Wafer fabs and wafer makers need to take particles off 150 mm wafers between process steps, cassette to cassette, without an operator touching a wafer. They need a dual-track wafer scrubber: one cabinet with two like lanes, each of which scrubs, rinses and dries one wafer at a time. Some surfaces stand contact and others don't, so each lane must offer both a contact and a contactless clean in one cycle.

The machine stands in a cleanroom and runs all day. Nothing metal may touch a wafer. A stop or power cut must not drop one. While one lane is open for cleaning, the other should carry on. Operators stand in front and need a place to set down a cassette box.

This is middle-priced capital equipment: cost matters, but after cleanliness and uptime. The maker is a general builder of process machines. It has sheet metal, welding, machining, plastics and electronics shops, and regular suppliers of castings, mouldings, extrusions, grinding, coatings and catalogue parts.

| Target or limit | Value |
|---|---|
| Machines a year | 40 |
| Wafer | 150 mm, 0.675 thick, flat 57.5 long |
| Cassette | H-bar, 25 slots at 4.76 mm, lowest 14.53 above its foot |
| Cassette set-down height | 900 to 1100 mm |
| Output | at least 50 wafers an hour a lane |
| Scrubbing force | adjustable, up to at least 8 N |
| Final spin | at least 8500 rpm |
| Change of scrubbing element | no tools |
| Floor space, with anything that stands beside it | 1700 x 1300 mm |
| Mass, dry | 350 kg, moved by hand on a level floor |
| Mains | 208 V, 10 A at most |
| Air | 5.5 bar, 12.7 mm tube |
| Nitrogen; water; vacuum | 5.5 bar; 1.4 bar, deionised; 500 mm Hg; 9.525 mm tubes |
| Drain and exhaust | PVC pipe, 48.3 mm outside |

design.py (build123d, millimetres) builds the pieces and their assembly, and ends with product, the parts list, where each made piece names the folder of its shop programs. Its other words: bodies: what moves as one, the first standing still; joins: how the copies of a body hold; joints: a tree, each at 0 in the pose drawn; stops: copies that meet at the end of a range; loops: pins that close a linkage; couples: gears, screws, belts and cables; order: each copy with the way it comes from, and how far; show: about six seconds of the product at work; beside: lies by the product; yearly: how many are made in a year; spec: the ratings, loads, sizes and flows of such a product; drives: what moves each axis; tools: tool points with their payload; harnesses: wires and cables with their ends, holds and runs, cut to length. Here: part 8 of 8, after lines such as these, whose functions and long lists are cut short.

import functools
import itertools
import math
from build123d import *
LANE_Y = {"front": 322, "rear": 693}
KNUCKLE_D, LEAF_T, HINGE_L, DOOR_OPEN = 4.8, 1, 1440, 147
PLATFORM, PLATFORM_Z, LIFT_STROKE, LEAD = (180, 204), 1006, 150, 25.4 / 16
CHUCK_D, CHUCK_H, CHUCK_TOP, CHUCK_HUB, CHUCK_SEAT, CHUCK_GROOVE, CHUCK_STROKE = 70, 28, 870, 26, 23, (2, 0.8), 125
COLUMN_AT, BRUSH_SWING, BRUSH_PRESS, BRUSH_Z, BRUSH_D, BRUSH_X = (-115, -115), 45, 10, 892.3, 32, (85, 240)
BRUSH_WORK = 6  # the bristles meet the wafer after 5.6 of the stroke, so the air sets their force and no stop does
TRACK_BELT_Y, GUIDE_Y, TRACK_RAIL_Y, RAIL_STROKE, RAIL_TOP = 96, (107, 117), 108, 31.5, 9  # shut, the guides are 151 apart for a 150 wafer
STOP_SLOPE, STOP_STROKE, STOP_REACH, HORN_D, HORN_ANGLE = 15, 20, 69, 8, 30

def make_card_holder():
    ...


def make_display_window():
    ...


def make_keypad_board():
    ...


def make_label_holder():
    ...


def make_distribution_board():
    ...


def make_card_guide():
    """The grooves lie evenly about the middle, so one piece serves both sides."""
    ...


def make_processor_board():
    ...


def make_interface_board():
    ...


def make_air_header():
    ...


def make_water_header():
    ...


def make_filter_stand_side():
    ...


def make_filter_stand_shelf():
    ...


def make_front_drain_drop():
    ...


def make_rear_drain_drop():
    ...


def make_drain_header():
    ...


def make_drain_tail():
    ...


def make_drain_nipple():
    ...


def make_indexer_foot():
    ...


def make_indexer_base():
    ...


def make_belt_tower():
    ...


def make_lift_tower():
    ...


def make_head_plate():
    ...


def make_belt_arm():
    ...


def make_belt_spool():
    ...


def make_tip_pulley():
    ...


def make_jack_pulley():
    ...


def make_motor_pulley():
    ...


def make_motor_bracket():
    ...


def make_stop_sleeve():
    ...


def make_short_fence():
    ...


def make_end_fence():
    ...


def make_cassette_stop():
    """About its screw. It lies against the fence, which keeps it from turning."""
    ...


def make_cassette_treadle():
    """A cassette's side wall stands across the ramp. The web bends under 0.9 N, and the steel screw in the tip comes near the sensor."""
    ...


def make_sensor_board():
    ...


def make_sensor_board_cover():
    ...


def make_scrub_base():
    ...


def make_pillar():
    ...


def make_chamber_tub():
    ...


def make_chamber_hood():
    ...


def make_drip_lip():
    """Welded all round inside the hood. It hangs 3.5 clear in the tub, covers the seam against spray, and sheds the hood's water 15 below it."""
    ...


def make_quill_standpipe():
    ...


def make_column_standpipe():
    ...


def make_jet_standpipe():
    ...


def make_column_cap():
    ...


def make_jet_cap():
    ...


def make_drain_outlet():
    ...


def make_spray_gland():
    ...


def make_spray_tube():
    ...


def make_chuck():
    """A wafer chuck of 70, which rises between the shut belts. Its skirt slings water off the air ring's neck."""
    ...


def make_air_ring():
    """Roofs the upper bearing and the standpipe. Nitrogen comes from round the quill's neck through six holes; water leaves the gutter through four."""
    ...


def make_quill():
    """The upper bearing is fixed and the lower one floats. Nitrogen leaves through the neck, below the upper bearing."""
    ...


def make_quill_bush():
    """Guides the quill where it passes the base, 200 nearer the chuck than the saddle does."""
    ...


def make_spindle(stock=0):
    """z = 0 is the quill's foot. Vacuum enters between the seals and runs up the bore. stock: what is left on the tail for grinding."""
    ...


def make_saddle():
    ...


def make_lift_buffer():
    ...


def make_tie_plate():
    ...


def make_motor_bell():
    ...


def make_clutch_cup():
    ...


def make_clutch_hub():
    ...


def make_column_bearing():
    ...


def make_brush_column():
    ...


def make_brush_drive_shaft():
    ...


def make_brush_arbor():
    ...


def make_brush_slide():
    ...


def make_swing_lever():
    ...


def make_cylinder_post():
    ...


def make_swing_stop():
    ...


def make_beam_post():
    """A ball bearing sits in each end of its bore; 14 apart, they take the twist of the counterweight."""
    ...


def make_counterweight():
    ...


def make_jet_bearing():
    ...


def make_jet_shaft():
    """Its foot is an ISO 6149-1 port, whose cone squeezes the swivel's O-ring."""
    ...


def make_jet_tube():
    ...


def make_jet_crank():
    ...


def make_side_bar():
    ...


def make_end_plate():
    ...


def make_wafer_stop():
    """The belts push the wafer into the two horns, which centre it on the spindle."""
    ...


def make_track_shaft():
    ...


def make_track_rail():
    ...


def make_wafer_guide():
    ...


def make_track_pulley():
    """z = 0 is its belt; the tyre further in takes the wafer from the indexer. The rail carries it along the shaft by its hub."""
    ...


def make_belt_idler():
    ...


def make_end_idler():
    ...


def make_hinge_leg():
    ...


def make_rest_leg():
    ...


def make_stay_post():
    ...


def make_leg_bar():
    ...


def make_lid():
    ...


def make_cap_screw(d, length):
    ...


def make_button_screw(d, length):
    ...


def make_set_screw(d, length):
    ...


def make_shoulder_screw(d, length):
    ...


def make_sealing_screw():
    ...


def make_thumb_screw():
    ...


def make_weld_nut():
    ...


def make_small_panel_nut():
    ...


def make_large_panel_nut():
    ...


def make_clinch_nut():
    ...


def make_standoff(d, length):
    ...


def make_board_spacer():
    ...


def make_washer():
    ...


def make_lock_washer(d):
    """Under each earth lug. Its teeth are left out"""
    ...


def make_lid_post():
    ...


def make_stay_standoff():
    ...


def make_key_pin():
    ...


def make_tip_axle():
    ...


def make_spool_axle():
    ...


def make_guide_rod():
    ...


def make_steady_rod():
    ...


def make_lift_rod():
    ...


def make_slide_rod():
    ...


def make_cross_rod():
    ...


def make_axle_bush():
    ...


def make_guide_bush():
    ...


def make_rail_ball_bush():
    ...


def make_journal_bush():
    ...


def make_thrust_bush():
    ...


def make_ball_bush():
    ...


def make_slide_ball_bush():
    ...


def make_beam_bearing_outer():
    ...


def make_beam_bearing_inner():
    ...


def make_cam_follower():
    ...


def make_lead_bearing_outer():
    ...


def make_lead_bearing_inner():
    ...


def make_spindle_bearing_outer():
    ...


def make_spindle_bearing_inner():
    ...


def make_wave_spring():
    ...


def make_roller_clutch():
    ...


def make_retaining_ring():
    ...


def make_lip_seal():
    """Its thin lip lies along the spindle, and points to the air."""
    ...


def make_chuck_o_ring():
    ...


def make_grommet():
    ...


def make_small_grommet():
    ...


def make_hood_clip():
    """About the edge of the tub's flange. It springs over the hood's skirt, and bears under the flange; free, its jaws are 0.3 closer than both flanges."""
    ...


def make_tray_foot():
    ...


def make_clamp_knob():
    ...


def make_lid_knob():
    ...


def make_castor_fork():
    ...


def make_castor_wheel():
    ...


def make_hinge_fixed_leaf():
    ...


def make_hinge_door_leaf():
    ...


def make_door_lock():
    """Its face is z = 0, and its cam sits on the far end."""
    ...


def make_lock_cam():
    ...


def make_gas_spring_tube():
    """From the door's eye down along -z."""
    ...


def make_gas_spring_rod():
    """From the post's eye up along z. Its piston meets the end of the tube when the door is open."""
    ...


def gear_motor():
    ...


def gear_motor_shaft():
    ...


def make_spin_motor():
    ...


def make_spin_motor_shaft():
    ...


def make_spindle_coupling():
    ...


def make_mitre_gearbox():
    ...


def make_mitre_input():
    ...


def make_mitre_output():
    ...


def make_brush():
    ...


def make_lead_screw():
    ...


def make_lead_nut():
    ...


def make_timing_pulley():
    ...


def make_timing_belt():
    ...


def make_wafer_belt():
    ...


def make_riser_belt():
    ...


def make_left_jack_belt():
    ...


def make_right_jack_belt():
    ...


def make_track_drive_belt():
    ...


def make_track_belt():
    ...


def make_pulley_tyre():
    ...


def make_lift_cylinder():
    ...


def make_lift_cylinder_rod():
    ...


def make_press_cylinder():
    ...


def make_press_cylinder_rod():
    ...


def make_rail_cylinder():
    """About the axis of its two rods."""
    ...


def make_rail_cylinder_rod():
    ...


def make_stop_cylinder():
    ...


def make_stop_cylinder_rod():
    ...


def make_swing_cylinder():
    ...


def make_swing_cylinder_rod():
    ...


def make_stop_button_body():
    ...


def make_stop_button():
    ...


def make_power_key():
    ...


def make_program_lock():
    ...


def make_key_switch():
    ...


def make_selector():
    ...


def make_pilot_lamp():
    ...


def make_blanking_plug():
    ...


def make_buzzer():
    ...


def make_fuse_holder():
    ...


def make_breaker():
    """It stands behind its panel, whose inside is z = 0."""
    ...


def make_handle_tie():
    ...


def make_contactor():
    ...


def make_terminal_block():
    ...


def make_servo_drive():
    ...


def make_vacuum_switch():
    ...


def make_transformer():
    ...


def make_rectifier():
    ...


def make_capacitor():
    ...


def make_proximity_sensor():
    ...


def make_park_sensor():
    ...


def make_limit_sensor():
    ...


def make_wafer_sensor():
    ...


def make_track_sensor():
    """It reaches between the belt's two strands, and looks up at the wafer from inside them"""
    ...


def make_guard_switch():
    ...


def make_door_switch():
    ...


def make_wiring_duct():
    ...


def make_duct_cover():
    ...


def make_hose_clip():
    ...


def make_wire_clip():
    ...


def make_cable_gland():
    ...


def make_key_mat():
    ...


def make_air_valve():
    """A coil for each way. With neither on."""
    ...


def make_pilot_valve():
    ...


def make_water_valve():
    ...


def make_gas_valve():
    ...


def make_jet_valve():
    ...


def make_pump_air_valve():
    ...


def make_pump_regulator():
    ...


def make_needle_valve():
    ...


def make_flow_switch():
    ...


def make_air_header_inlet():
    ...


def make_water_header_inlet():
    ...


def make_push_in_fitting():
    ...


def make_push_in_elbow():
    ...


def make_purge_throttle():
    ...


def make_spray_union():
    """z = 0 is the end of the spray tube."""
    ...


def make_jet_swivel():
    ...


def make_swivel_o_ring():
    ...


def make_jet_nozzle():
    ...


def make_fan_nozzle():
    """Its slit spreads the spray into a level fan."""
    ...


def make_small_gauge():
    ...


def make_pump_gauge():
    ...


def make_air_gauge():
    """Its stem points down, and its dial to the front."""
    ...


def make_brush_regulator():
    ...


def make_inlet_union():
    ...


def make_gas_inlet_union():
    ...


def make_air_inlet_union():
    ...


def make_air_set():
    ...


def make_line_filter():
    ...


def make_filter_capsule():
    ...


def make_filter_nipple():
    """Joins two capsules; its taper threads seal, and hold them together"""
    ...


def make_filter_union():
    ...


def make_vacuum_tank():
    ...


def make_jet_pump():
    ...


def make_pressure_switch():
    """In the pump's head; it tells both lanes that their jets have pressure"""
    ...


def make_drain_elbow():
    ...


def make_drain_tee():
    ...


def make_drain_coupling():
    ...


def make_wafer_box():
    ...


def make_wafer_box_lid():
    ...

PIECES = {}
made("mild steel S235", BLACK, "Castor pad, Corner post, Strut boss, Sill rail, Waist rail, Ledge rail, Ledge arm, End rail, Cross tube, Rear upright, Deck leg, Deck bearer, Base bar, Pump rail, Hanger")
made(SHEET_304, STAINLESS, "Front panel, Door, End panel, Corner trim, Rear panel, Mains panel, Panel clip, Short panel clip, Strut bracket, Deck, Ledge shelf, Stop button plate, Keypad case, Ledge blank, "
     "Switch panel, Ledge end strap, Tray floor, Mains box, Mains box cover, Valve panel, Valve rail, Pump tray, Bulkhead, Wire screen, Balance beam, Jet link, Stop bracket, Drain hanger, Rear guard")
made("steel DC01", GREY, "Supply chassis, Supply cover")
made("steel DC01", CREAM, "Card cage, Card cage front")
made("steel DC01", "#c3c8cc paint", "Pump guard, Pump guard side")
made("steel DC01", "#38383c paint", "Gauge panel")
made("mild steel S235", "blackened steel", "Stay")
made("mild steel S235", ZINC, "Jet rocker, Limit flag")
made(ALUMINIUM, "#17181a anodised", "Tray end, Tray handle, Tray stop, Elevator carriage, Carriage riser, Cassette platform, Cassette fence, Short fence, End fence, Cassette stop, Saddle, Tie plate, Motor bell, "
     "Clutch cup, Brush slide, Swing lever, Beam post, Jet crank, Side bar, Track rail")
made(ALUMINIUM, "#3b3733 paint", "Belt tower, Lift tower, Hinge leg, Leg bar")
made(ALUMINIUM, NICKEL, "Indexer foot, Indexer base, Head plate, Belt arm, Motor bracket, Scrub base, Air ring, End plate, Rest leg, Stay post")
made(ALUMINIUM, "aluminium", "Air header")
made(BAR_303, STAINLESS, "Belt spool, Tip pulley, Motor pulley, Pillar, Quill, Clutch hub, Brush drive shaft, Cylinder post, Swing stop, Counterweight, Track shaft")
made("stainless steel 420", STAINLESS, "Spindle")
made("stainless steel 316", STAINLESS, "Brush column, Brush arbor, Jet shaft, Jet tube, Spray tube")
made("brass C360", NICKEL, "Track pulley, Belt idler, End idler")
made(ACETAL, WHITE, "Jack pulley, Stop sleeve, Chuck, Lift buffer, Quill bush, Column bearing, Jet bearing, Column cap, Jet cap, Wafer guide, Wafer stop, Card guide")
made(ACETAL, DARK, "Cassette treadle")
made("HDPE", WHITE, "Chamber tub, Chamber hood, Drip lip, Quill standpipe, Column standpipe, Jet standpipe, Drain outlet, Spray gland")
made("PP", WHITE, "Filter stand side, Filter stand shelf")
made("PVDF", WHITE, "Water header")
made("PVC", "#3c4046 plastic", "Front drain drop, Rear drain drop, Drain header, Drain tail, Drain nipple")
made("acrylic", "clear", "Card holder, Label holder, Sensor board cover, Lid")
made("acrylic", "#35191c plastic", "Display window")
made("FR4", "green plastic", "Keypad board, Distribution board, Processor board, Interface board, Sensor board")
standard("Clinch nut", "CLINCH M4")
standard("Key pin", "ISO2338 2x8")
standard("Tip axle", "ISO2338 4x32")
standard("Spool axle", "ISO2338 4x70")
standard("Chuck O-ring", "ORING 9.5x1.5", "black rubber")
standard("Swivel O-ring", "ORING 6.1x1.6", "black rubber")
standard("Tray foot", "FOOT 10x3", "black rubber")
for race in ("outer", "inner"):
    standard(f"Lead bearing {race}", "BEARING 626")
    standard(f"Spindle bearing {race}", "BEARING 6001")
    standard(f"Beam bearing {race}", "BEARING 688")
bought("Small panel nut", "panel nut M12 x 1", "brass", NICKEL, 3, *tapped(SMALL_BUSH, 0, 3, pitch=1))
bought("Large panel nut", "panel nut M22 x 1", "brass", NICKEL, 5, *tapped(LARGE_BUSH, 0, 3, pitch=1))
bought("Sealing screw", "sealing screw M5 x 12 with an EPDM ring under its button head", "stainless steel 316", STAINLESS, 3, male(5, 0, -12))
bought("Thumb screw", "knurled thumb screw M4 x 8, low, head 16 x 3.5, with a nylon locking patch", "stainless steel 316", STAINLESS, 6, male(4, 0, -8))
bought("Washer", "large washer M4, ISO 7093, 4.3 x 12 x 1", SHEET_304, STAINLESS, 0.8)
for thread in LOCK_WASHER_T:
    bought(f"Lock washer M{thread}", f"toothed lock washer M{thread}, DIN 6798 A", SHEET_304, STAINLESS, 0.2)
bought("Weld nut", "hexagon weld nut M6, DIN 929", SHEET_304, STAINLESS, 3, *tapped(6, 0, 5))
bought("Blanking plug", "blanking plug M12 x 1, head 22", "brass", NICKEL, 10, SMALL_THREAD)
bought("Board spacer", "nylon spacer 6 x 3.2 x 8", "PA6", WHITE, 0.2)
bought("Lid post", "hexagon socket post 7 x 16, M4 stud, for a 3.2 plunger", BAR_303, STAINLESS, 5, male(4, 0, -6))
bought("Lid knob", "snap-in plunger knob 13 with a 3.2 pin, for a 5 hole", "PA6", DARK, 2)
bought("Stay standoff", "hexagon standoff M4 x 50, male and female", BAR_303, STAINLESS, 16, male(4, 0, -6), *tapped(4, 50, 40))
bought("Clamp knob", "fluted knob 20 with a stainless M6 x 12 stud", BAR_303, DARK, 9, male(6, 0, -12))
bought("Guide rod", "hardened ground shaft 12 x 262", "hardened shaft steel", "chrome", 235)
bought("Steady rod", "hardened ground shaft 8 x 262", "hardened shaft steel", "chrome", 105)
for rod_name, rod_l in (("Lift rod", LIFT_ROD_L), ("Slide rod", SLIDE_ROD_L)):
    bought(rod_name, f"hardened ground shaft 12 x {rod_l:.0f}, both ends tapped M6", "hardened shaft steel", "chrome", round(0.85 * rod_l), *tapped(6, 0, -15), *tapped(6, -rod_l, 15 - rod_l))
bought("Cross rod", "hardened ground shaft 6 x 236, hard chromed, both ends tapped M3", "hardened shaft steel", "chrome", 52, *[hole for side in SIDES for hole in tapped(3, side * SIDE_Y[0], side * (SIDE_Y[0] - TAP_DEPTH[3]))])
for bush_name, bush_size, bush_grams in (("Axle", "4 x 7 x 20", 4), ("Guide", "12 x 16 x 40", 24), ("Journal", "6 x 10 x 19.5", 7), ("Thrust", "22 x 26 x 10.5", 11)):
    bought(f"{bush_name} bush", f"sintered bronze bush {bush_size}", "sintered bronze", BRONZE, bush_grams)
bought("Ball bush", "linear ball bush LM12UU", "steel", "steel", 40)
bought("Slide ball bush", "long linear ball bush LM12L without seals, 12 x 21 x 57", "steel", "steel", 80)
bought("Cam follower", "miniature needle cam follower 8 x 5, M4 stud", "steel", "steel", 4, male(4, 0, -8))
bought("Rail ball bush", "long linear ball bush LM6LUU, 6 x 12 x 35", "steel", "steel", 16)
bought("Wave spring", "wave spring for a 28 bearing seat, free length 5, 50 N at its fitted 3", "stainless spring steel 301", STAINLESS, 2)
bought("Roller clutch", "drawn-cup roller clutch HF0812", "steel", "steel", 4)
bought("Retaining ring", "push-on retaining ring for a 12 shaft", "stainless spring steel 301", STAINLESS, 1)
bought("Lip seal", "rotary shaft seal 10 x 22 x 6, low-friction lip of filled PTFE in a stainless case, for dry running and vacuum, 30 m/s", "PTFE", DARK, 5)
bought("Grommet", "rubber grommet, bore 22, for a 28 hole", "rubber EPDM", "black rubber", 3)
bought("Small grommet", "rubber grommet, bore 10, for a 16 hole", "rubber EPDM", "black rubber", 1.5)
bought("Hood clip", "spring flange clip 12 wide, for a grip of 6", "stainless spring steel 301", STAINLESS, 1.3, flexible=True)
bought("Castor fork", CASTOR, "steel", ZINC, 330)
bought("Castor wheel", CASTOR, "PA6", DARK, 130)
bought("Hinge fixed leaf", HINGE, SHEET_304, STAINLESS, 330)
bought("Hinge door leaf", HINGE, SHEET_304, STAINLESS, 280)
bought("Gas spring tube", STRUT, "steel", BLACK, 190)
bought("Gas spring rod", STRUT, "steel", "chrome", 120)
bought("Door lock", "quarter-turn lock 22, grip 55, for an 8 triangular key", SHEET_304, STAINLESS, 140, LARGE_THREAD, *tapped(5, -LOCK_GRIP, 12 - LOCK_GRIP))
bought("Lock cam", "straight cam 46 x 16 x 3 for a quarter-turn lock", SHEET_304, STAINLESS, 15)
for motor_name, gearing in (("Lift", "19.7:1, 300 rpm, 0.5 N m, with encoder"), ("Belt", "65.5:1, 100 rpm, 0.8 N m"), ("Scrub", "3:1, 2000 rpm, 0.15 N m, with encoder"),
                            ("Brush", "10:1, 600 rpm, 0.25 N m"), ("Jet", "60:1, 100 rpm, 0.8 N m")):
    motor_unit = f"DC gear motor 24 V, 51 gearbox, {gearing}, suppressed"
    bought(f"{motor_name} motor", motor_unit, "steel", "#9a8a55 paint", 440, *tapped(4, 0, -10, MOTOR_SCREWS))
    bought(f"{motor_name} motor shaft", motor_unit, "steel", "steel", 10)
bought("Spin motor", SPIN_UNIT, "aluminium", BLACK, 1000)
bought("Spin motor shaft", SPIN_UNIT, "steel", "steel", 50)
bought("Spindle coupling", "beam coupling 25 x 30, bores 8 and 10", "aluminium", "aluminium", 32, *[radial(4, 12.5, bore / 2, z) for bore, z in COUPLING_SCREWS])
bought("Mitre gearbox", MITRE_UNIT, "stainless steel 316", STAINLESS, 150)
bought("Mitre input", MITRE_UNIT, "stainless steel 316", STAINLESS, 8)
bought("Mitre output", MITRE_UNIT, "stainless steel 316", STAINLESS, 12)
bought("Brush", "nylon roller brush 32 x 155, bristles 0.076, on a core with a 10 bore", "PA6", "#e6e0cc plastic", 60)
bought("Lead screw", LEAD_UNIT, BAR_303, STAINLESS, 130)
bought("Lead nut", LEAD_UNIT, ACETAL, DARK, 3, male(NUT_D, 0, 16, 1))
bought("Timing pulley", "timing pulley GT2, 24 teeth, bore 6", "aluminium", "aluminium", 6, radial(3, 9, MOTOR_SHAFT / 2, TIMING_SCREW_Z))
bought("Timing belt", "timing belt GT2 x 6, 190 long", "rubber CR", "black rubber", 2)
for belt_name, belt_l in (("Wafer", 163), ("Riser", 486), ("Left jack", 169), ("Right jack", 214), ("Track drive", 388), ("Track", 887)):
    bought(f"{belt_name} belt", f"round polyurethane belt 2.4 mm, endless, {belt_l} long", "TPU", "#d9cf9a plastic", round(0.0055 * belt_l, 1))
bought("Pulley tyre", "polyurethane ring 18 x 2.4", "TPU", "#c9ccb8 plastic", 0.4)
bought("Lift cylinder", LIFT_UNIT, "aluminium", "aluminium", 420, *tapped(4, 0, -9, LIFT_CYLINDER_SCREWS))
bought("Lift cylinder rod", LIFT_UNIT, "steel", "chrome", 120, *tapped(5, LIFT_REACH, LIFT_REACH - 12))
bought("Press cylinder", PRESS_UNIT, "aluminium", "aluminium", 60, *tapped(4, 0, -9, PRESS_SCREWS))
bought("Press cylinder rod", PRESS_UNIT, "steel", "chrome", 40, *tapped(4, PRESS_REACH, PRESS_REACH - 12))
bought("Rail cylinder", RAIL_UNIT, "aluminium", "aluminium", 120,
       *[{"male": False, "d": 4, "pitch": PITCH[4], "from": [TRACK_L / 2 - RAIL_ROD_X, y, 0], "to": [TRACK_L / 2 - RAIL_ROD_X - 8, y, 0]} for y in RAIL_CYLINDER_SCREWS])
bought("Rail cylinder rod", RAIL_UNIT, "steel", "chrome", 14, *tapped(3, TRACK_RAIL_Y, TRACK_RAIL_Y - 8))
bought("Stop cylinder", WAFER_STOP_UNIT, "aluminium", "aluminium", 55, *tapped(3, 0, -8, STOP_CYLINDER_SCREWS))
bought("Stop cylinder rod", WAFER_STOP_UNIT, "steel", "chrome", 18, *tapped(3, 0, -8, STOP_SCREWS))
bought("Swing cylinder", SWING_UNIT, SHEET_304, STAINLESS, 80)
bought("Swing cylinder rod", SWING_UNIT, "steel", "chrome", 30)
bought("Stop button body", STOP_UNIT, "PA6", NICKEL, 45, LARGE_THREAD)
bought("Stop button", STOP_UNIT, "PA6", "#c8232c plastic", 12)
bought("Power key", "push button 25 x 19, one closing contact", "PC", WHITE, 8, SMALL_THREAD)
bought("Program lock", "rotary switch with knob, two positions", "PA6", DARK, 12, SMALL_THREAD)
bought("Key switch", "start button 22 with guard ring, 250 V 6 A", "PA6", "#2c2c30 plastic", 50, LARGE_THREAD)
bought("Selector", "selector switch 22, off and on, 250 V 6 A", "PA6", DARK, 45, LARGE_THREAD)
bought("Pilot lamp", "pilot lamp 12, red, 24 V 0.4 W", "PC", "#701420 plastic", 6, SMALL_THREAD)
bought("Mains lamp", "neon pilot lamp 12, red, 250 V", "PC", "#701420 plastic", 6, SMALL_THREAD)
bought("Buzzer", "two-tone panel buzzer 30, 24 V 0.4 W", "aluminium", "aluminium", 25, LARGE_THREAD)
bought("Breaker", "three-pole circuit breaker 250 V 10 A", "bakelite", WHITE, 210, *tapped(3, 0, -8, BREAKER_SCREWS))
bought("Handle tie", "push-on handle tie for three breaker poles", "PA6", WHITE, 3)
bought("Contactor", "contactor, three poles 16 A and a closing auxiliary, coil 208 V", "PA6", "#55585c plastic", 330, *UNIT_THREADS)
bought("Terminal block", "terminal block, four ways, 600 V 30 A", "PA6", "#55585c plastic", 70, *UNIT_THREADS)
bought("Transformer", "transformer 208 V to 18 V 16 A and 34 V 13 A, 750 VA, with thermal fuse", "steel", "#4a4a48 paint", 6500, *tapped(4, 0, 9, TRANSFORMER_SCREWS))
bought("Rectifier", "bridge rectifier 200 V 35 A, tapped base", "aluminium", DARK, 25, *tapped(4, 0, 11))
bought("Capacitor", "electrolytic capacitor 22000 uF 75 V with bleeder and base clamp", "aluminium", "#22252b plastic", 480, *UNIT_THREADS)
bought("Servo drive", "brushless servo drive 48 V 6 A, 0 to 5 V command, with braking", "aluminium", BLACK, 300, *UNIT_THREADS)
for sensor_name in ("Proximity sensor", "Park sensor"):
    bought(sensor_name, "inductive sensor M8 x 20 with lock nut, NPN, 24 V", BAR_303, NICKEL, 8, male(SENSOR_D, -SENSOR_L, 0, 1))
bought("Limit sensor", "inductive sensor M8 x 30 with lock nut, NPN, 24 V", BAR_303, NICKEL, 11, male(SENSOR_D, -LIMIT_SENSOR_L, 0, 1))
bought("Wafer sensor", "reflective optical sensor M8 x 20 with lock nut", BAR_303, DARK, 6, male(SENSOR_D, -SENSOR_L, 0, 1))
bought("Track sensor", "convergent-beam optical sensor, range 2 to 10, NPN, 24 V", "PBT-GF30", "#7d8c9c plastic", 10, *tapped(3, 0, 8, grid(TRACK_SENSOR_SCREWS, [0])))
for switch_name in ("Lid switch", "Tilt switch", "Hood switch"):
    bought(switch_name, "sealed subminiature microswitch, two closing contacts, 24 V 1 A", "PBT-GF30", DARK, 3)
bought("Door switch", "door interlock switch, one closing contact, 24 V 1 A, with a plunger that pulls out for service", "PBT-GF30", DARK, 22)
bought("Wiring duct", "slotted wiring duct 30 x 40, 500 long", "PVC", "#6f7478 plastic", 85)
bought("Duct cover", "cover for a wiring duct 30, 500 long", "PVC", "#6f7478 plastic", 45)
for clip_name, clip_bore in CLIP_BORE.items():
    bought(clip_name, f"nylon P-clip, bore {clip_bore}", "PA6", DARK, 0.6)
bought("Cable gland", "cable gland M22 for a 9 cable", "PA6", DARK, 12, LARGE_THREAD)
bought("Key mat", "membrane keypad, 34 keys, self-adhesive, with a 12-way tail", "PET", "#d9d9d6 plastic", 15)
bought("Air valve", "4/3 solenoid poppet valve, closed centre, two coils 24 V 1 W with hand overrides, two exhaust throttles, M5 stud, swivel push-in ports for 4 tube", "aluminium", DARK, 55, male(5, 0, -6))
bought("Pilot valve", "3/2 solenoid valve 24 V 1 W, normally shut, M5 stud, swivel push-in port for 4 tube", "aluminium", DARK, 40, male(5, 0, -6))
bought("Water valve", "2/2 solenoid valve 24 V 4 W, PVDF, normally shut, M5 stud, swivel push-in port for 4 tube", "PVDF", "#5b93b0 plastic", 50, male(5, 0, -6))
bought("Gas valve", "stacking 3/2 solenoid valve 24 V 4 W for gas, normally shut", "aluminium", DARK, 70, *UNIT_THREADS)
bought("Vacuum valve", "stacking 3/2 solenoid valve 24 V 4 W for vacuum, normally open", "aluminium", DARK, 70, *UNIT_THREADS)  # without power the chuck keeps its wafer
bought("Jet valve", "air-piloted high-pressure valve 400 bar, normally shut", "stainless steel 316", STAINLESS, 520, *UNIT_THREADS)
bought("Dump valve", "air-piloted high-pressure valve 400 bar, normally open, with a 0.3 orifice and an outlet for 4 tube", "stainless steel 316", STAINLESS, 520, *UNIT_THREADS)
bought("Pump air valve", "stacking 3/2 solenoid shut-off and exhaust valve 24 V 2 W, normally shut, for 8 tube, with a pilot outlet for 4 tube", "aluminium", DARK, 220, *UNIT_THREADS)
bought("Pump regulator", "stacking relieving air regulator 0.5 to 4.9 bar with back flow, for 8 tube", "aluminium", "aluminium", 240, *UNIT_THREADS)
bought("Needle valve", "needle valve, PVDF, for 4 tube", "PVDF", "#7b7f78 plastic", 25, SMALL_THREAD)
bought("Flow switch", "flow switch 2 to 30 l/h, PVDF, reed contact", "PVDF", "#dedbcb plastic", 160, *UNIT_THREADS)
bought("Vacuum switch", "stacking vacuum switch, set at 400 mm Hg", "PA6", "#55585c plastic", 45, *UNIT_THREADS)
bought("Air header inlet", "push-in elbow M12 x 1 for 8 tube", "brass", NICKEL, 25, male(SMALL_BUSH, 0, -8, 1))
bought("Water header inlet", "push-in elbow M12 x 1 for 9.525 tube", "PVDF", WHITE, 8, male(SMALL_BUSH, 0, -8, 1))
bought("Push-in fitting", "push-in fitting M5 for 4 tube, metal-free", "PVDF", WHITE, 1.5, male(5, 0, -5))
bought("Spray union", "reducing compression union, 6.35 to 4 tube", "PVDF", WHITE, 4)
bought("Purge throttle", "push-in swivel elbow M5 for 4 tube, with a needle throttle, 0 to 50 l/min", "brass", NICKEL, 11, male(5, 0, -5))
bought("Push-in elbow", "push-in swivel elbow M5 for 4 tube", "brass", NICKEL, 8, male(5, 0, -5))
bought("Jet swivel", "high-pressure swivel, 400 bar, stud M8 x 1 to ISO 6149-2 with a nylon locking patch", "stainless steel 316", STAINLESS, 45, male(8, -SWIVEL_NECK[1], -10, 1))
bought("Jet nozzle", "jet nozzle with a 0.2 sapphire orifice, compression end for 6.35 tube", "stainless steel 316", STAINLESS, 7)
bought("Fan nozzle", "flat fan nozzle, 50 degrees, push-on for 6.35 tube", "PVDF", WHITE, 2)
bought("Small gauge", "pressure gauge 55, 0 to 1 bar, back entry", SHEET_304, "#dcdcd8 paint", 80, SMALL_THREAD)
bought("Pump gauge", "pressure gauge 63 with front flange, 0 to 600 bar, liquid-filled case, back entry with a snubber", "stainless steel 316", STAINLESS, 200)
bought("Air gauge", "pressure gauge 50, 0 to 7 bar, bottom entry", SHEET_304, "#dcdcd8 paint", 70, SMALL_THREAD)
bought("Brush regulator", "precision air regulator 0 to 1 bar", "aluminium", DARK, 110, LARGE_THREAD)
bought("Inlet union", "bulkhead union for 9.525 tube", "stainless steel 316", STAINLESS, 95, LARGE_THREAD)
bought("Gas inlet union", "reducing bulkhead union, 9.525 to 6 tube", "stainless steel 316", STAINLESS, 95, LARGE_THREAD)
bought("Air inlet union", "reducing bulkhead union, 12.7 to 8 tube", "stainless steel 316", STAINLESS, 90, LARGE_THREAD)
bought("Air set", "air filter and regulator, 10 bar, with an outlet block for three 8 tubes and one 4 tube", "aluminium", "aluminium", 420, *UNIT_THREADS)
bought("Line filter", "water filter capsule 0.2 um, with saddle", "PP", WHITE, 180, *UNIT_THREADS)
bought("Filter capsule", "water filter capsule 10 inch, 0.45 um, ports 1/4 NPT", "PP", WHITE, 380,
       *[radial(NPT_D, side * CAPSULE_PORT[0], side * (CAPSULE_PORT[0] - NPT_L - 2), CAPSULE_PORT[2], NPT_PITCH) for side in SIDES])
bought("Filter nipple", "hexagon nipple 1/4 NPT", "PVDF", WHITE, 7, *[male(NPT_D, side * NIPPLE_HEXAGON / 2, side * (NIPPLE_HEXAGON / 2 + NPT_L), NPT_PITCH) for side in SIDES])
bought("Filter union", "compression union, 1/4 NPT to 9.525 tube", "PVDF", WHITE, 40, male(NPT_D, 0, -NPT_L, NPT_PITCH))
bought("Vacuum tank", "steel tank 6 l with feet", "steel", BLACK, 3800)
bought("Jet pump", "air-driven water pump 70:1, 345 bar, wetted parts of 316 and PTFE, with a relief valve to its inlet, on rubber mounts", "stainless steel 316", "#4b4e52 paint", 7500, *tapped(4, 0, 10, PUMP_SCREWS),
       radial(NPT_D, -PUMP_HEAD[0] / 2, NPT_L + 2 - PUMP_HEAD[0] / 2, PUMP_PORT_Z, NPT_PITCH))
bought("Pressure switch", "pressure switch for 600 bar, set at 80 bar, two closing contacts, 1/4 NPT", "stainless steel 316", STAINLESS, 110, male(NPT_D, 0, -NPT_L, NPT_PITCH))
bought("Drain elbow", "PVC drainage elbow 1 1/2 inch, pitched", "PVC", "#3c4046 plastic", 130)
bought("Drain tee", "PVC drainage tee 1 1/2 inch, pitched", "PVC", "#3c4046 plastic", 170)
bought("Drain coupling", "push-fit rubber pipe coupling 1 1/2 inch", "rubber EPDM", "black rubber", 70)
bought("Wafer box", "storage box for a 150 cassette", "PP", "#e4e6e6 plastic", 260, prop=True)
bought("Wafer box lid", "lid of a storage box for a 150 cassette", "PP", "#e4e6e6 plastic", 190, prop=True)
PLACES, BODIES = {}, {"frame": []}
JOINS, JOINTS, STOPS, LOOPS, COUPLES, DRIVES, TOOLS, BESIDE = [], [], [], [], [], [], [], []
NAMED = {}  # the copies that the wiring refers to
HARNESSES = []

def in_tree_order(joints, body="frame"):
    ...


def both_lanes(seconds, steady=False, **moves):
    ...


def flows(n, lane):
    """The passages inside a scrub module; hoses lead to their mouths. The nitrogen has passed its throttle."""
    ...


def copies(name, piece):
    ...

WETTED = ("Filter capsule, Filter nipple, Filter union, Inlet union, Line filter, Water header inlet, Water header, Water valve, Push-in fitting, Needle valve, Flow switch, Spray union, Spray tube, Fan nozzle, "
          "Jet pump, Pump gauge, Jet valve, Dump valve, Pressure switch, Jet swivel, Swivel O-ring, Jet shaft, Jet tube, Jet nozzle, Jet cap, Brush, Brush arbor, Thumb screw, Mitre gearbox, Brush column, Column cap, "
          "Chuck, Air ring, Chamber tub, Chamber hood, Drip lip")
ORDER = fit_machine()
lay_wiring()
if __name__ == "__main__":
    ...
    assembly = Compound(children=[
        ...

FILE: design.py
        *copies("Short fence", make_short_fence()),  # Short fence
        *copies("End fence", make_end_fence()),  # End fence
        *copies("Cassette stop", make_cassette_stop()),  # Cassette stop
        *copies("Saddle", make_saddle()),  # Saddle
        *copies("Tie plate", make_tie_plate()),  # Tie plate
        *copies("Motor bell", make_motor_bell()),  # Motor bell
        *copies("Clutch cup", make_clutch_cup()),  # Clutch cup
        *copies("Brush slide", make_brush_slide()),  # Brush slide
        *copies("Swing lever", make_swing_lever()),  # Swing lever
        *copies("Beam post", make_beam_post()),  # Beam post
        *copies("Jet crank", make_jet_crank()),  # Jet crank
        *copies("Side bar", make_side_bar()),  # Side bar
        *copies("Track rail", make_track_rail()),  # Track rail
        *copies("Belt tower", make_belt_tower()),  # Belt tower
        *copies("Lift tower", make_lift_tower()),  # Lift tower
        *copies("Hinge leg", make_hinge_leg()),  # Hinge leg
        *copies("Leg bar", make_leg_bar()),  # Leg bar
        *copies("Indexer foot", make_indexer_foot()),  # Indexer foot
        *copies("Indexer base", make_indexer_base()),  # Indexer base
        *copies("Head plate", make_head_plate()),  # Head plate
        *copies("Belt arm", make_belt_arm()),  # Belt arm
        *copies("Motor bracket", make_motor_bracket()),  # Motor bracket
        *copies("Scrub base", make_scrub_base()),  # Scrub base
        *copies("Air ring", make_air_ring()),  # Air ring
        *copies("End plate", make_end_plate()),  # End plate
        *copies("Rest leg", make_rest_leg()),  # Rest leg
        *copies("Stay post", make_stay_post()),  # Stay post
        *copies("Air header", make_air_header()),  # Air header
        *copies("Belt spool", make_belt_spool()),  # Belt spool
        *copies("Tip pulley", make_tip_pulley()),  # Tip pulley
        *copies("Motor pulley", make_motor_pulley()),  # Motor pulley
        *copies("Pillar", make_pillar()),  # Pillar
        *copies("Quill", make_quill()),  # Quill
        *copies("Spindle", make_spindle()),  # Spindle
        *copies("Clutch hub", make_clutch_hub()),  # Clutch hub
        *copies("Brush drive shaft", make_brush_drive_shaft()),  # Brush drive shaft
        *copies("Cylinder post", make_cylinder_post()),  # Cylinder post
        *copies("Swing stop", make_swing_stop()),  # Swing stop
        *copies("Counterweight", make_counterweight()),  # Counterweight
        *copies("Track shaft", make_track_shaft()),  # Track shaft
        *copies("Brush column", make_brush_column()),  # Brush column
        *copies("Brush arbor", make_brush_arbor()),  # Brush arbor
        *copies("Jet shaft", make_jet_shaft()),  # Jet shaft
        *copies("Jet tube", make_jet_tube()),  # Jet tube
        *copies("Spray tube", make_spray_tube()),  # Spray tube
        *copies("Track pulley", make_track_pulley()),  # Track pulley
        *copies("Belt idler", make_belt_idler()),  # Belt idler
        *copies("End idler", make_end_idler()),  # End idler
        *copies("Jack pulley", make_jack_pulley()),  # Jack pulley
        *copies("Stop sleeve", make_stop_sleeve()),  # Stop sleeve
        *copies("Chuck", make_chuck()),  # Chuck
        *copies("Lift buffer", make_lift_buffer()),  # Lift buffer
        *copies("Quill bush", make_quill_bush()),  # Quill bush
        *copies("Column bearing", make_column_bearing()),  # Column bearing
        *copies("Jet bearing", make_jet_bearing()),  # Jet bearing
        *copies("Column cap", make_column_cap()),  # Column cap
        *copies("Jet cap", make_jet_cap()),  # Jet cap
        *copies("Wafer guide", make_wafer_guide()),  # Wafer guide
        *copies("Wafer stop", make_wafer_stop()),  # Wafer stop
        *copies("Card guide", make_card_guide()),  # Card guide
        *copies("Cassette treadle", make_cassette_treadle()),  # Cassette treadle
        *copies("Chamber tub", make_chamber_tub()),  # Chamber tub
        *copies("Chamber hood", make_chamber_hood()),  # Chamber hood
        *copies("Drip lip", make_drip_lip()),  # Drip lip
        *copies("Quill standpipe", make_quill_standpipe()),  # Quill standpipe
        *copies("Column standpipe", make_column_standpipe()),  # Column standpipe
        *copies("Jet standpipe", make_jet_standpipe()),  # Jet standpipe
        *copies("Drain outlet", make_drain_outlet()),  # Drain outlet
        *copies("Spray gland", make_spray_gland()),  # Spray gland
        *copies("Filter stand side", make_filter_stand_side()),  # Filter stand side
        *copies("Filter stand shelf", make_filter_stand_shelf()),  # Filter stand shelf
        *copies("Water header", make_water_header()),  # Water header
        *copies("Front drain drop", make_front_drain_drop()),  # Front drain drop
        *copies("Rear drain drop", make_rear_drain_drop()),  # Rear drain drop
        *copies("Drain header", make_drain_header()),  # Drain header
        *copies("Drain tail", make_drain_tail()),  # Drain tail
        *copies("Drain nipple", make_drain_nipple()),  # Drain nipple
        *copies("Card holder", make_card_holder()),  # Card holder
        *copies("Label holder", make_label_holder()),  # Label holder
        *copies("Sensor board cover", make_sensor_board_cover()),  # Sensor board cover
        *copies("Lid", make_lid()),  # Lid
        *copies("Display window", make_display_window()),  # Display window
        *copies("Keypad board", make_keypad_board()),  # Keypad board
        *copies("Distribution board", make_distribution_board()),  # Distribution board
        *copies("Processor board", make_processor_board()),  # Processor board
        *copies("Interface board", make_interface_board()),  # Interface board
        *copies("Sensor board", make_sensor_board()),  # Sensor board
        *copies("Clinch nut", make_clinch_nut()),  # Clinch nut
        *copies("Washer", make_washer()),  # Washer
        *copies("Lock washer M4", make_lock_washer(4)),  # Lock washer M4
        *copies("Lock washer M5", make_lock_washer(5)),  # Lock washer M5
        *copies("Key pin", make_key_pin()),  # Key pin
        *copies("Tip axle", make_tip_axle()),  # Tip axle
        *copies("Spool axle", make_spool_axle()),  # Spool axle
        *copies("Chuck O-ring", make_chuck_o_ring()),  # Chuck O-ring
        *copies("Tray foot", make_tray_foot()),  # Tray foot
        *copies("Lead bearing outer", make_lead_bearing_outer()),  # Lead bearing outer
        *copies("Spindle bearing outer", make_spindle_bearing_outer()),  # Spindle bearing outer
        *copies("Lead bearing inner", make_lead_bearing_inner()),  # Lead bearing inner
        *copies("Spindle bearing inner", make_spindle_bearing_inner()),  # Spindle bearing inner
        *copies("Small panel nut", make_small_panel_nut()),  # Small panel nut
        *copies("Large panel nut", make_large_panel_nut()),  # Large panel nut
        *copies("Sealing screw", make_sealing_screw()),  # Sealing screw
        *copies("Thumb screw", make_thumb_screw()),  # Thumb screw
        *copies("Weld nut", make_weld_nut()),  # Weld nut
        *copies("Blanking plug", make_blanking_plug()),  # Blanking plug
        *copies("Board spacer", make_board_spacer()),  # Board spacer
        *copies("Lid post", make_lid_post()),  # Lid post
        *copies("Lid knob", make_lid_knob()),  # Lid knob
        *copies("Stay standoff", make_stay_standoff()),  # Stay standoff
        *copies("Clamp knob", make_clamp_knob()),  # Clamp knob
        *copies("Guide rod", make_guide_rod()),  # Guide rod
        *copies("Steady rod", make_steady_rod()),  # Steady rod
        *copies("Lift rod", make_lift_rod()),  # Lift rod
        *copies("Slide rod", make_slide_rod()),  # Slide rod
        *copies("Cross rod", make_cross_rod()),  # Cross rod
        *copies("Axle bush", make_axle_bush()),  # Axle bush
        *copies("Guide bush", make_guide_bush()),  # Guide bush
        *copies("Journal bush", make_journal_bush()),  # Journal bush
        *copies("Thrust bush", make_thrust_bush()),  # Thrust bush
        *copies("Ball bush", make_ball_bush()),  # Ball bush
        *copies("Slide ball bush", make_slide_ball_bush()),  # Slide ball bush
        *copies("Beam bearing outer", make_beam_bearing_outer()),  # Beam bearing outer
        *copies("Beam bearing inner", make_beam_bearing_inner()),  # Beam bearing inner
        *copies("Cam follower", make_cam_follower()),  # Cam follower
        *copies("Rail ball bush", make_rail_ball_bush()),  # Rail ball bush
        *copies("Wave spring", make_wave_spring()),  # Wave spring
        *copies("Roller clutch", make_roller_clutch()),  # Roller clutch
        *copies("Retaining ring", make_retaining_ring()),  # Retaining ring
        *copies("Lip seal", make_lip_seal()),  # Lip seal
        *copies("Grommet", make_grommet()),  # Grommet
        *copies("Small grommet", make_small_grommet()),  # Small grommet
        *copies("Hood clip", make_hood_clip()),  # Hood clip
        *copies("Castor fork", make_castor_fork()),  # Castor fork
        *copies("Castor wheel", make_castor_wheel()),  # Castor wheel
        *copies("Hinge fixed leaf", make_hinge_fixed_leaf()),  # Hinge fixed leaf
        *copies("Hinge door leaf", make_hinge_door_leaf()),  # Hinge door leaf
        *copies("Gas spring tube", make_gas_spring_tube()),  # Gas spring tube
        *copies("Gas spring rod", make_gas_spring_rod()),  # Gas spring rod
        *copies("Door lock", make_door_lock()),  # Door lock
        *copies("Lock cam", make_lock_cam()),  # Lock cam
        *copies("Lift motor", gear_motor()),  # Lift motor
        *copies("Lift motor shaft", gear_motor_shaft()),  # Lift motor shaft
        *copies("Belt motor", gear_motor()),  # Belt motor
        *copies("Belt motor shaft", gear_motor_shaft()),  # Belt motor shaft
        *copies("Scrub motor", gear_motor()),  # Scrub motor
        *copies("Scrub motor shaft", gear_motor_shaft()),  # Scrub motor shaft
        *copies("Brush motor", gear_motor()),  # Brush motor
        *copies("Brush motor shaft", gear_motor_shaft()),  # Brush motor shaft
        *copies("Jet motor", gear_motor()),  # Jet motor
        *copies("Jet motor shaft", gear_motor_shaft()),  # Jet motor shaft
        *copies("Spin motor", make_spin_motor()),  # Spin motor
        *copies("Spin motor shaft", make_spin_motor_shaft()),  # Spin motor shaft
        *copies("Spindle coupling", make_spindle_coupling()),  # Spindle coupling
        *copies("Mitre gearbox", make_mitre_gearbox()),  # Mitre gearbox
        *copies("Mitre input", make_mitre_input()),  # Mitre input
        *copies("Mitre output", make_mitre_output()),  # Mitre output
        *copies("Brush", make_brush()),  # Brush
        *copies("Lead screw", make_lead_screw()),  # Lead screw
        *copies("Lead nut", make_lead_nut()),  # Lead nut
        *copies("Timing pulley", make_timing_pulley()),  # Timing pulley
        *copies("Timing belt", make_timing_belt()),  # Timing belt
        *copies("Wafer belt", make_wafer_belt()),  # Wafer belt
        *copies("Riser belt", make_riser_belt()),  # Riser belt
        *copies("Left jack belt", make_left_jack_belt()),  # Left jack belt
        *copies("Right jack belt", make_right_jack_belt()),  # Right jack belt
        *copies("Track drive belt", make_track_drive_belt()),  # Track drive belt
        *copies("Track belt", make_track_belt()),  # Track belt
        *copies("Pulley tyre", make_pulley_tyre()),  # Pulley tyre
        *copies("Lift cylinder", make_lift_cylinder()),  # Lift cylinder
        *copies("Lift cylinder rod", make_lift_cylinder_rod()),  # Lift cylinder rod
        *copies("Press cylinder", make_press_cylinder()),  # Press cylinder
        *copies("Press cylinder rod", make_press_cylinder_rod()),  # Press cylinder rod
        *copies("Rail cylinder", make_rail_cylinder()),  # Rail cylinder
        *copies("Rail cylinder rod", make_rail_cylinder_rod()),  # Rail cylinder rod
        *copies("Stop cylinder", make_stop_cylinder()),  # Stop cylinder
        *copies("Stop cylinder rod", make_stop_cylinder_rod()),  # Stop cylinder rod
        *copies("Swing cylinder", make_swing_cylinder()),  # Swing cylinder
        *copies("Swing cylinder rod", make_swing_cylinder_rod()),  # Swing cylinder rod
        *copies("Stop button body", make_stop_button_body()),  # Stop button body
        *copies("Stop button", make_stop_button()),  # Stop button
        *copies("Power key", make_power_key()),  # Power key
        *copies("Program lock", make_program_lock()),  # Program lock
        *copies("Key switch", make_key_switch()),  # Key switch
        *copies("Selector", make_selector()),  # Selector
        *copies("Pilot lamp", make_pilot_lamp()),  # Pilot lamp
        *copies("Mains lamp", make_pilot_lamp()),  # Mains lamp
        *copies("Buzzer", make_buzzer()),  # Buzzer
        *copies("Breaker", make_breaker()),  # Breaker
        *copies("Handle tie", make_handle_tie()),  # Handle tie
        *copies("Contactor", make_contactor()),  # Contactor
        *copies("Terminal block", make_terminal_block()),  # Terminal block
        *copies("Transformer", make_transformer()),  # Transformer
        *copies("Rectifier", make_rectifier()),  # Rectifier
        *copies("Capacitor", make_capacitor()),  # Capacitor
        *copies("Servo drive", make_servo_drive()),  # Servo drive
        *copies("Proximity sensor", make_proximity_sensor()),  # Proximity sensor
        *copies("Park sensor", make_park_sensor()),  # Park sensor
        *copies("Limit sensor", make_limit_sensor()),  # Limit sensor
        *copies("Wafer sensor", make_wafer_sensor()),  # Wafer sensor
        *copies("Track sensor", make_track_sensor()),  # Track sensor
        *copies("Door switch", make_door_switch()),  # Door switch
        *copies("Lid switch", make_guard_switch()),  # Lid switch
        *copies("Tilt switch", make_guard_switch()),  # Tilt switch
        *copies("Hood switch", make_guard_switch()),  # Hood switch
        *copies("Wiring duct", make_wiring_duct()),  # Wiring duct
        *copies("Duct cover", make_duct_cover()),  # Duct cover
        *copies("Hose clip", make_hose_clip()),  # Hose clip
        *copies("Wire clip", make_wire_clip()),  # Wire clip
        *copies("Cable gland", make_cable_gland()),  # Cable gland
        *copies("Key mat", make_key_mat()),  # Key mat
        *copies("Air valve", make_air_valve()),  # Air valve
        *copies("Pilot valve", make_pilot_valve()),  # Pilot valve
        *copies("Water valve", make_water_valve()),  # Water valve
        *copies("Gas valve", make_gas_valve()),  # Gas valve
        *copies("Vacuum valve", make_gas_valve()),  # Vacuum valve
        *copies("Jet valve", make_jet_valve()),  # Jet valve
        *copies("Dump valve", make_jet_valve()),  # Dump valve
        *copies("Pump air valve", make_pump_air_valve()),  # Pump air valve
        *copies("Pump regulator", make_pump_regulator()),  # Pump regulator
        *copies("Needle valve", make_needle_valve()),  # Needle valve
        *copies("Flow switch", make_flow_switch()),  # Flow switch
        *copies("Vacuum switch", make_vacuum_switch()),  # Vacuum switch
        *copies("Air header inlet", make_air_header_inlet()),  # Air header inlet
        *copies("Water header inlet", make_water_header_inlet()),  # Water header inlet
        *copies("Push-in fitting", make_push_in_fitting()),  # Push-in fitting
        *copies("Spray union", make_spray_union()),  # Spray union
        *copies("Purge throttle", make_purge_throttle()),  # Purge throttle
        *copies("Push-in elbow", make_push_in_elbow()),  # Push-in elbow
        *copies("Jet swivel", make_jet_swivel()),  # Jet swivel
        *copies("Swivel O-ring", make_swivel_o_ring()),  # Swivel O-ring
        *copies("Jet nozzle", make_jet_nozzle()),  # Jet nozzle
        *copies("Fan nozzle", make_fan_nozzle()),  # Fan nozzle
        *copies("Small gauge", make_small_gauge()),  # Small gauge
        *copies("Pump gauge", make_pump_gauge()),  # Pump gauge
        *copies("Air gauge", make_air_gauge()),  # Air gauge
        *copies("Brush regulator", make_brush_regulator()),  # Brush regulator
        *copies("Inlet union", make_inlet_union()),  # Inlet union
        *copies("Gas inlet union", make_gas_inlet_union()),  # Gas inlet union
        *copies("Air inlet union", make_air_inlet_union()),  # Air inlet union
        *copies("Air set", make_air_set()),  # Air set
        *copies("Line filter", make_line_filter()),  # Line filter
        *copies("Filter capsule", make_filter_capsule()),  # Filter capsule
        *copies("Filter nipple", make_filter_nipple()),  # Filter nipple
        *copies("Filter union", make_filter_union()),  # Filter union
        *copies("Vacuum tank", make_vacuum_tank()),  # Vacuum tank
        *copies("Jet pump", make_jet_pump()),  # Jet pump
        *copies("Pressure switch", make_pressure_switch()),  # Pressure switch
        *copies("Drain elbow", make_drain_elbow()),  # Drain elbow
        *copies("Drain tee", make_drain_tee()),  # Drain tee
        *copies("Drain coupling", make_drain_coupling()),  # Drain coupling
        *copies("Wafer box", make_wafer_box()),  # Wafer box
        *copies("Wafer box lid", make_wafer_box_lid()),  # Wafer box lid
        *copies("Cap screw M8x10", make_cap_screw(8, 10)),  # Cap screw M8x10
        *copies("Button screw M6x10", make_button_screw(6, 10)),  # Button screw M6x10
        *copies("Button screw M5x8", make_button_screw(5, 8)),  # Button screw M5x8
        *copies("Standoff M3x10", make_standoff(3, 10)),  # Standoff M3x10
        *copies("Button screw M4x6", make_button_screw(4, 6)),  # Button screw M4x6
        *copies("Button screw M4x8", make_button_screw(4, 8)),  # Button screw M4x8
        *copies("Button screw M3x6", make_button_screw(3, 6)),  # Button screw M3x6
        *copies("Fuse holder 8 A", make_fuse_holder()),  # Fuse holder 8 A
        *copies("Fuse holder 1 A", make_fuse_holder()),  # Fuse holder 1 A
        *copies("Fuse holder 6 A", make_fuse_holder()),  # Fuse holder 6 A
        *copies("Fuse holder 20 A", make_fuse_holder()),  # Fuse holder 20 A
        *copies("Fuse holder 15 A", make_fuse_holder()),  # Fuse holder 15 A
        *copies("Button screw M4x10", make_button_screw(4, 10)),  # Button screw M4x10
        *copies("Standoff M3x12", make_standoff(3, 12)),  # Standoff M3x12
        *copies("Standoff M3x16", make_standoff(3, 16)),  # Standoff M3x16
        *copies("Button screw M6x20", make_button_screw(6, 20)),  # Button screw M6x20
        *copies("Button screw M4x16", make_button_screw(4, 16)),  # Button screw M4x16
        *copies("Cap screw M4x20", make_cap_screw(4, 20)),  # Cap screw M4x20
        *copies("Shoulder screw 5x5", make_shoulder_screw(5, 5)),  # Shoulder screw 5x5
        *copies("Button screw M6x16", make_button_screw(6, 16)),  # Button screw M6x16
        *copies("Cap screw M5x20", make_cap_screw(5, 20)),  # Cap screw M5x20
        *copies("Set screw M6x6", make_set_screw(6, 6)),  # Set screw M6x6
        *copies("Cap screw M4x30", make_cap_screw(4, 30)),  # Cap screw M4x30
        *copies("Set screw M4x6", make_set_screw(4, 6)),  # Set screw M4x6
        *copies("Cap screw M4x55", make_cap_screw(4, 55)),  # Cap screw M4x55
        *copies("Button screw M4x12", make_button_screw(4, 12)),  # Button screw M4x12
        *copies("Set screw M4x5", make_set_screw(4, 5)),  # Set screw M4x5
        *copies("Cap screw M5x40", make_cap_screw(5, 40)),  # Cap screw M5x40
        *copies("Set screw M3x4", make_set_screw(3, 4)),  # Set screw M3x4
        *copies("Cap screw M4x25", make_cap_screw(4, 25)),  # Cap screw M4x25
        *copies("Set screw M6x12", make_set_screw(6, 12)),  # Set screw M6x12
        *copies("Shoulder screw 5x8", make_shoulder_screw(5, 8)),  # Shoulder screw 5x8
        *copies("Shoulder screw 5x16", make_shoulder_screw(5, 16)),  # Shoulder screw 5x16
        *copies("Shoulder screw 5x25", make_shoulder_screw(5, 25)),  # Shoulder screw 5x25
        *copies("Button screw M3x16", make_button_screw(3, 16)),  # Button screw M3x16
        *copies("Button screw M3x12", make_button_screw(3, 12)),  # Button screw M3x12
        *copies("Button screw M3x8", make_button_screw(3, 8)),  # Button screw M3x8
        *copies("Set screw M3x5", make_set_screw(3, 5)),  # Set screw M3x5
        *copies("Button screw M4x20", make_button_screw(4, 20)),  # Button screw M4x20
        *copies("Shoulder screw 5x45", make_shoulder_screw(5, 45)),  # Shoulder screw 5x45
        *copies("Cap screw M3x25", make_cap_screw(3, 25)),  # Cap screw M3x25
        *copies("Cap screw M3x12", make_cap_screw(3, 12)),  # Cap screw M3x12
        *copies("Cap screw M4x45", make_cap_screw(4, 45)),  # Cap screw M4x45
        *copies("Cap screw M6x50", make_cap_screw(6, 50)),  # Cap screw M6x50
        *copies("Shoulder screw 8x20", make_shoulder_screw(8, 20)),  # Shoulder screw 8x20
    ])

product = {
    "name": "Dual-track wafer scrubber",
    "yearly": 40,

    "pieces": PIECES,
    "bodies": BODIES,
    "joins": JOINS,
    "joints": in_tree_order(JOINTS),
    "stops": STOPS,
    "loops": LOOPS,
    "couples": COUPLES,
    "drives": DRIVES,
    "tools": TOOLS,
    "beside": BESIDE,
    # Supplies and loads
    #   208 V, 6 A: cord, terminal block, 10 A breaker, two 8 A fuses, contactor, two more, transformer ("mains cord", "mains"). Box, frame, supply, stop plate and switch panel have an earth stud each.
    #     The contactor's coil lies behind a 1 A fuse, the stop button, the selector and the start button, and holds itself: a stop takes all power from the drives,
    #     exhausts the pump's air and dumps its water, while the chucks keep their vacuum and the closed-centre valves hold lift, rails, swing and wafer stop where they are.
    #   48 V, 3.5 A a lane: 34 V winding, 15 A fuse, bridge, capacitor, 6 A fuse, servo drive ("power"); from there the spin motor ("spin motor").
    #   24 V, 4.5 A a lane: 18 V winding, 20 A fuse, bridge, distribution board, 6 A fuse, interface board ("power"). Its sockets, fused at 2.5 A or less, all by "control":
    #     J2, J4  send and receive indexer: lift motor 1.2 A on a bridge, belt motor 0.6 A, and the sensor board with its wafer, cassette and two limit sensors ("... sensor")
    #     J3      scrub motor 1.5 A on a bridge, brush motor 0.8 A, jet and track motors 0.6 A
    #     J5      lift, rail, stop and swing valves (two coils each), press, chuck and jet valves; the cylinders' reed switches, the jet's park sensor, the track's wafer sensor, and the hood,
    #             tilt and lid switches in series; the pump's pressure switch, and its air valve, 0.1 A from either lane through the door switch and both lanes' guard switches
    #     J6      two water and two nitrogen valves, buzzer and pilot lamp; flow and vacuum switches
    #   5 V, 0.6 A a lane: distribution board, 1 A fuse, processor board ("power"), which commands the servo drive and feeds the keypad ("keypad ribbon").
    #   Air 5.5 bar: union, air set, both headers, brush regulator, and the pump's valve and regulator (1.4 to 4.9 bar).
    #   Nitrogen 5.5 bar and vacuum: unions, stacked valves, quill, spray tube and saddle.
    #   Water 1.4 bar: filter stand, union, line filter, header, needle valves and spray tubes; and the pump, which gives the jets 97 to 345 bar.
    "harnesses": HARNESSES,
    "order": ORDER,
    "show": [
        both_lanes(1, send_lift=-90, receive_lift=-LIFT_STROKE, near_rail=RAIL_STROKE, far_rail=RAIL_STROKE, wafer_stop=STOP_STROKE),
        both_lanes(0.7, True, send_belts=720, track=720),
        both_lanes(0.5, chuck_lift=CHUCK_STROKE),
        both_lanes(0.3, near_rail=0, far_rail=0, wafer_stop=0),
        both_lanes(0.5, chuck_lift=0),
        both_lanes(0.4, brush_swing=BRUSH_SWING),
        both_lanes(0.7, True, brush_press=BRUSH_WORK, brush=1080, spin=720, scrub=720),
        both_lanes(0.4, brush_press=0, brush_swing=0),
        both_lanes(0.8, True, jet=360, spin=2880),
        both_lanes(0.4, chuck_lift=CHUCK_STROKE),
        both_lanes(0.3, near_rail=RAIL_STROKE, far_rail=RAIL_STROKE),
        both_lanes(0.4, chuck_lift=0),
        both_lanes(0.8, track=1440, receive_belts=720, send_lift=0, receive_lift=0),
        {"move": {"door": DOOR_OPEN}, "seconds": 1.2},
    ],
    "spec": {"grams": 295000,
             "volts": 208, "watts": 1200, "wafer": 150, "rpm": 9500,
             "mates": [[NAMED[f"{lane} chuck"], "wafer chuck 150"] for lane in LANE_Y],
             "flows": [flow for n, lane in enumerate(LANE_Y, 1) for flow in flows(n, lane)],
             "wetted": [f"{piece}-{n + 1}" for piece in WETTED.split(", ") for n in range(len(PLACES[piece]))], "meets": ["deionised water"]},
}
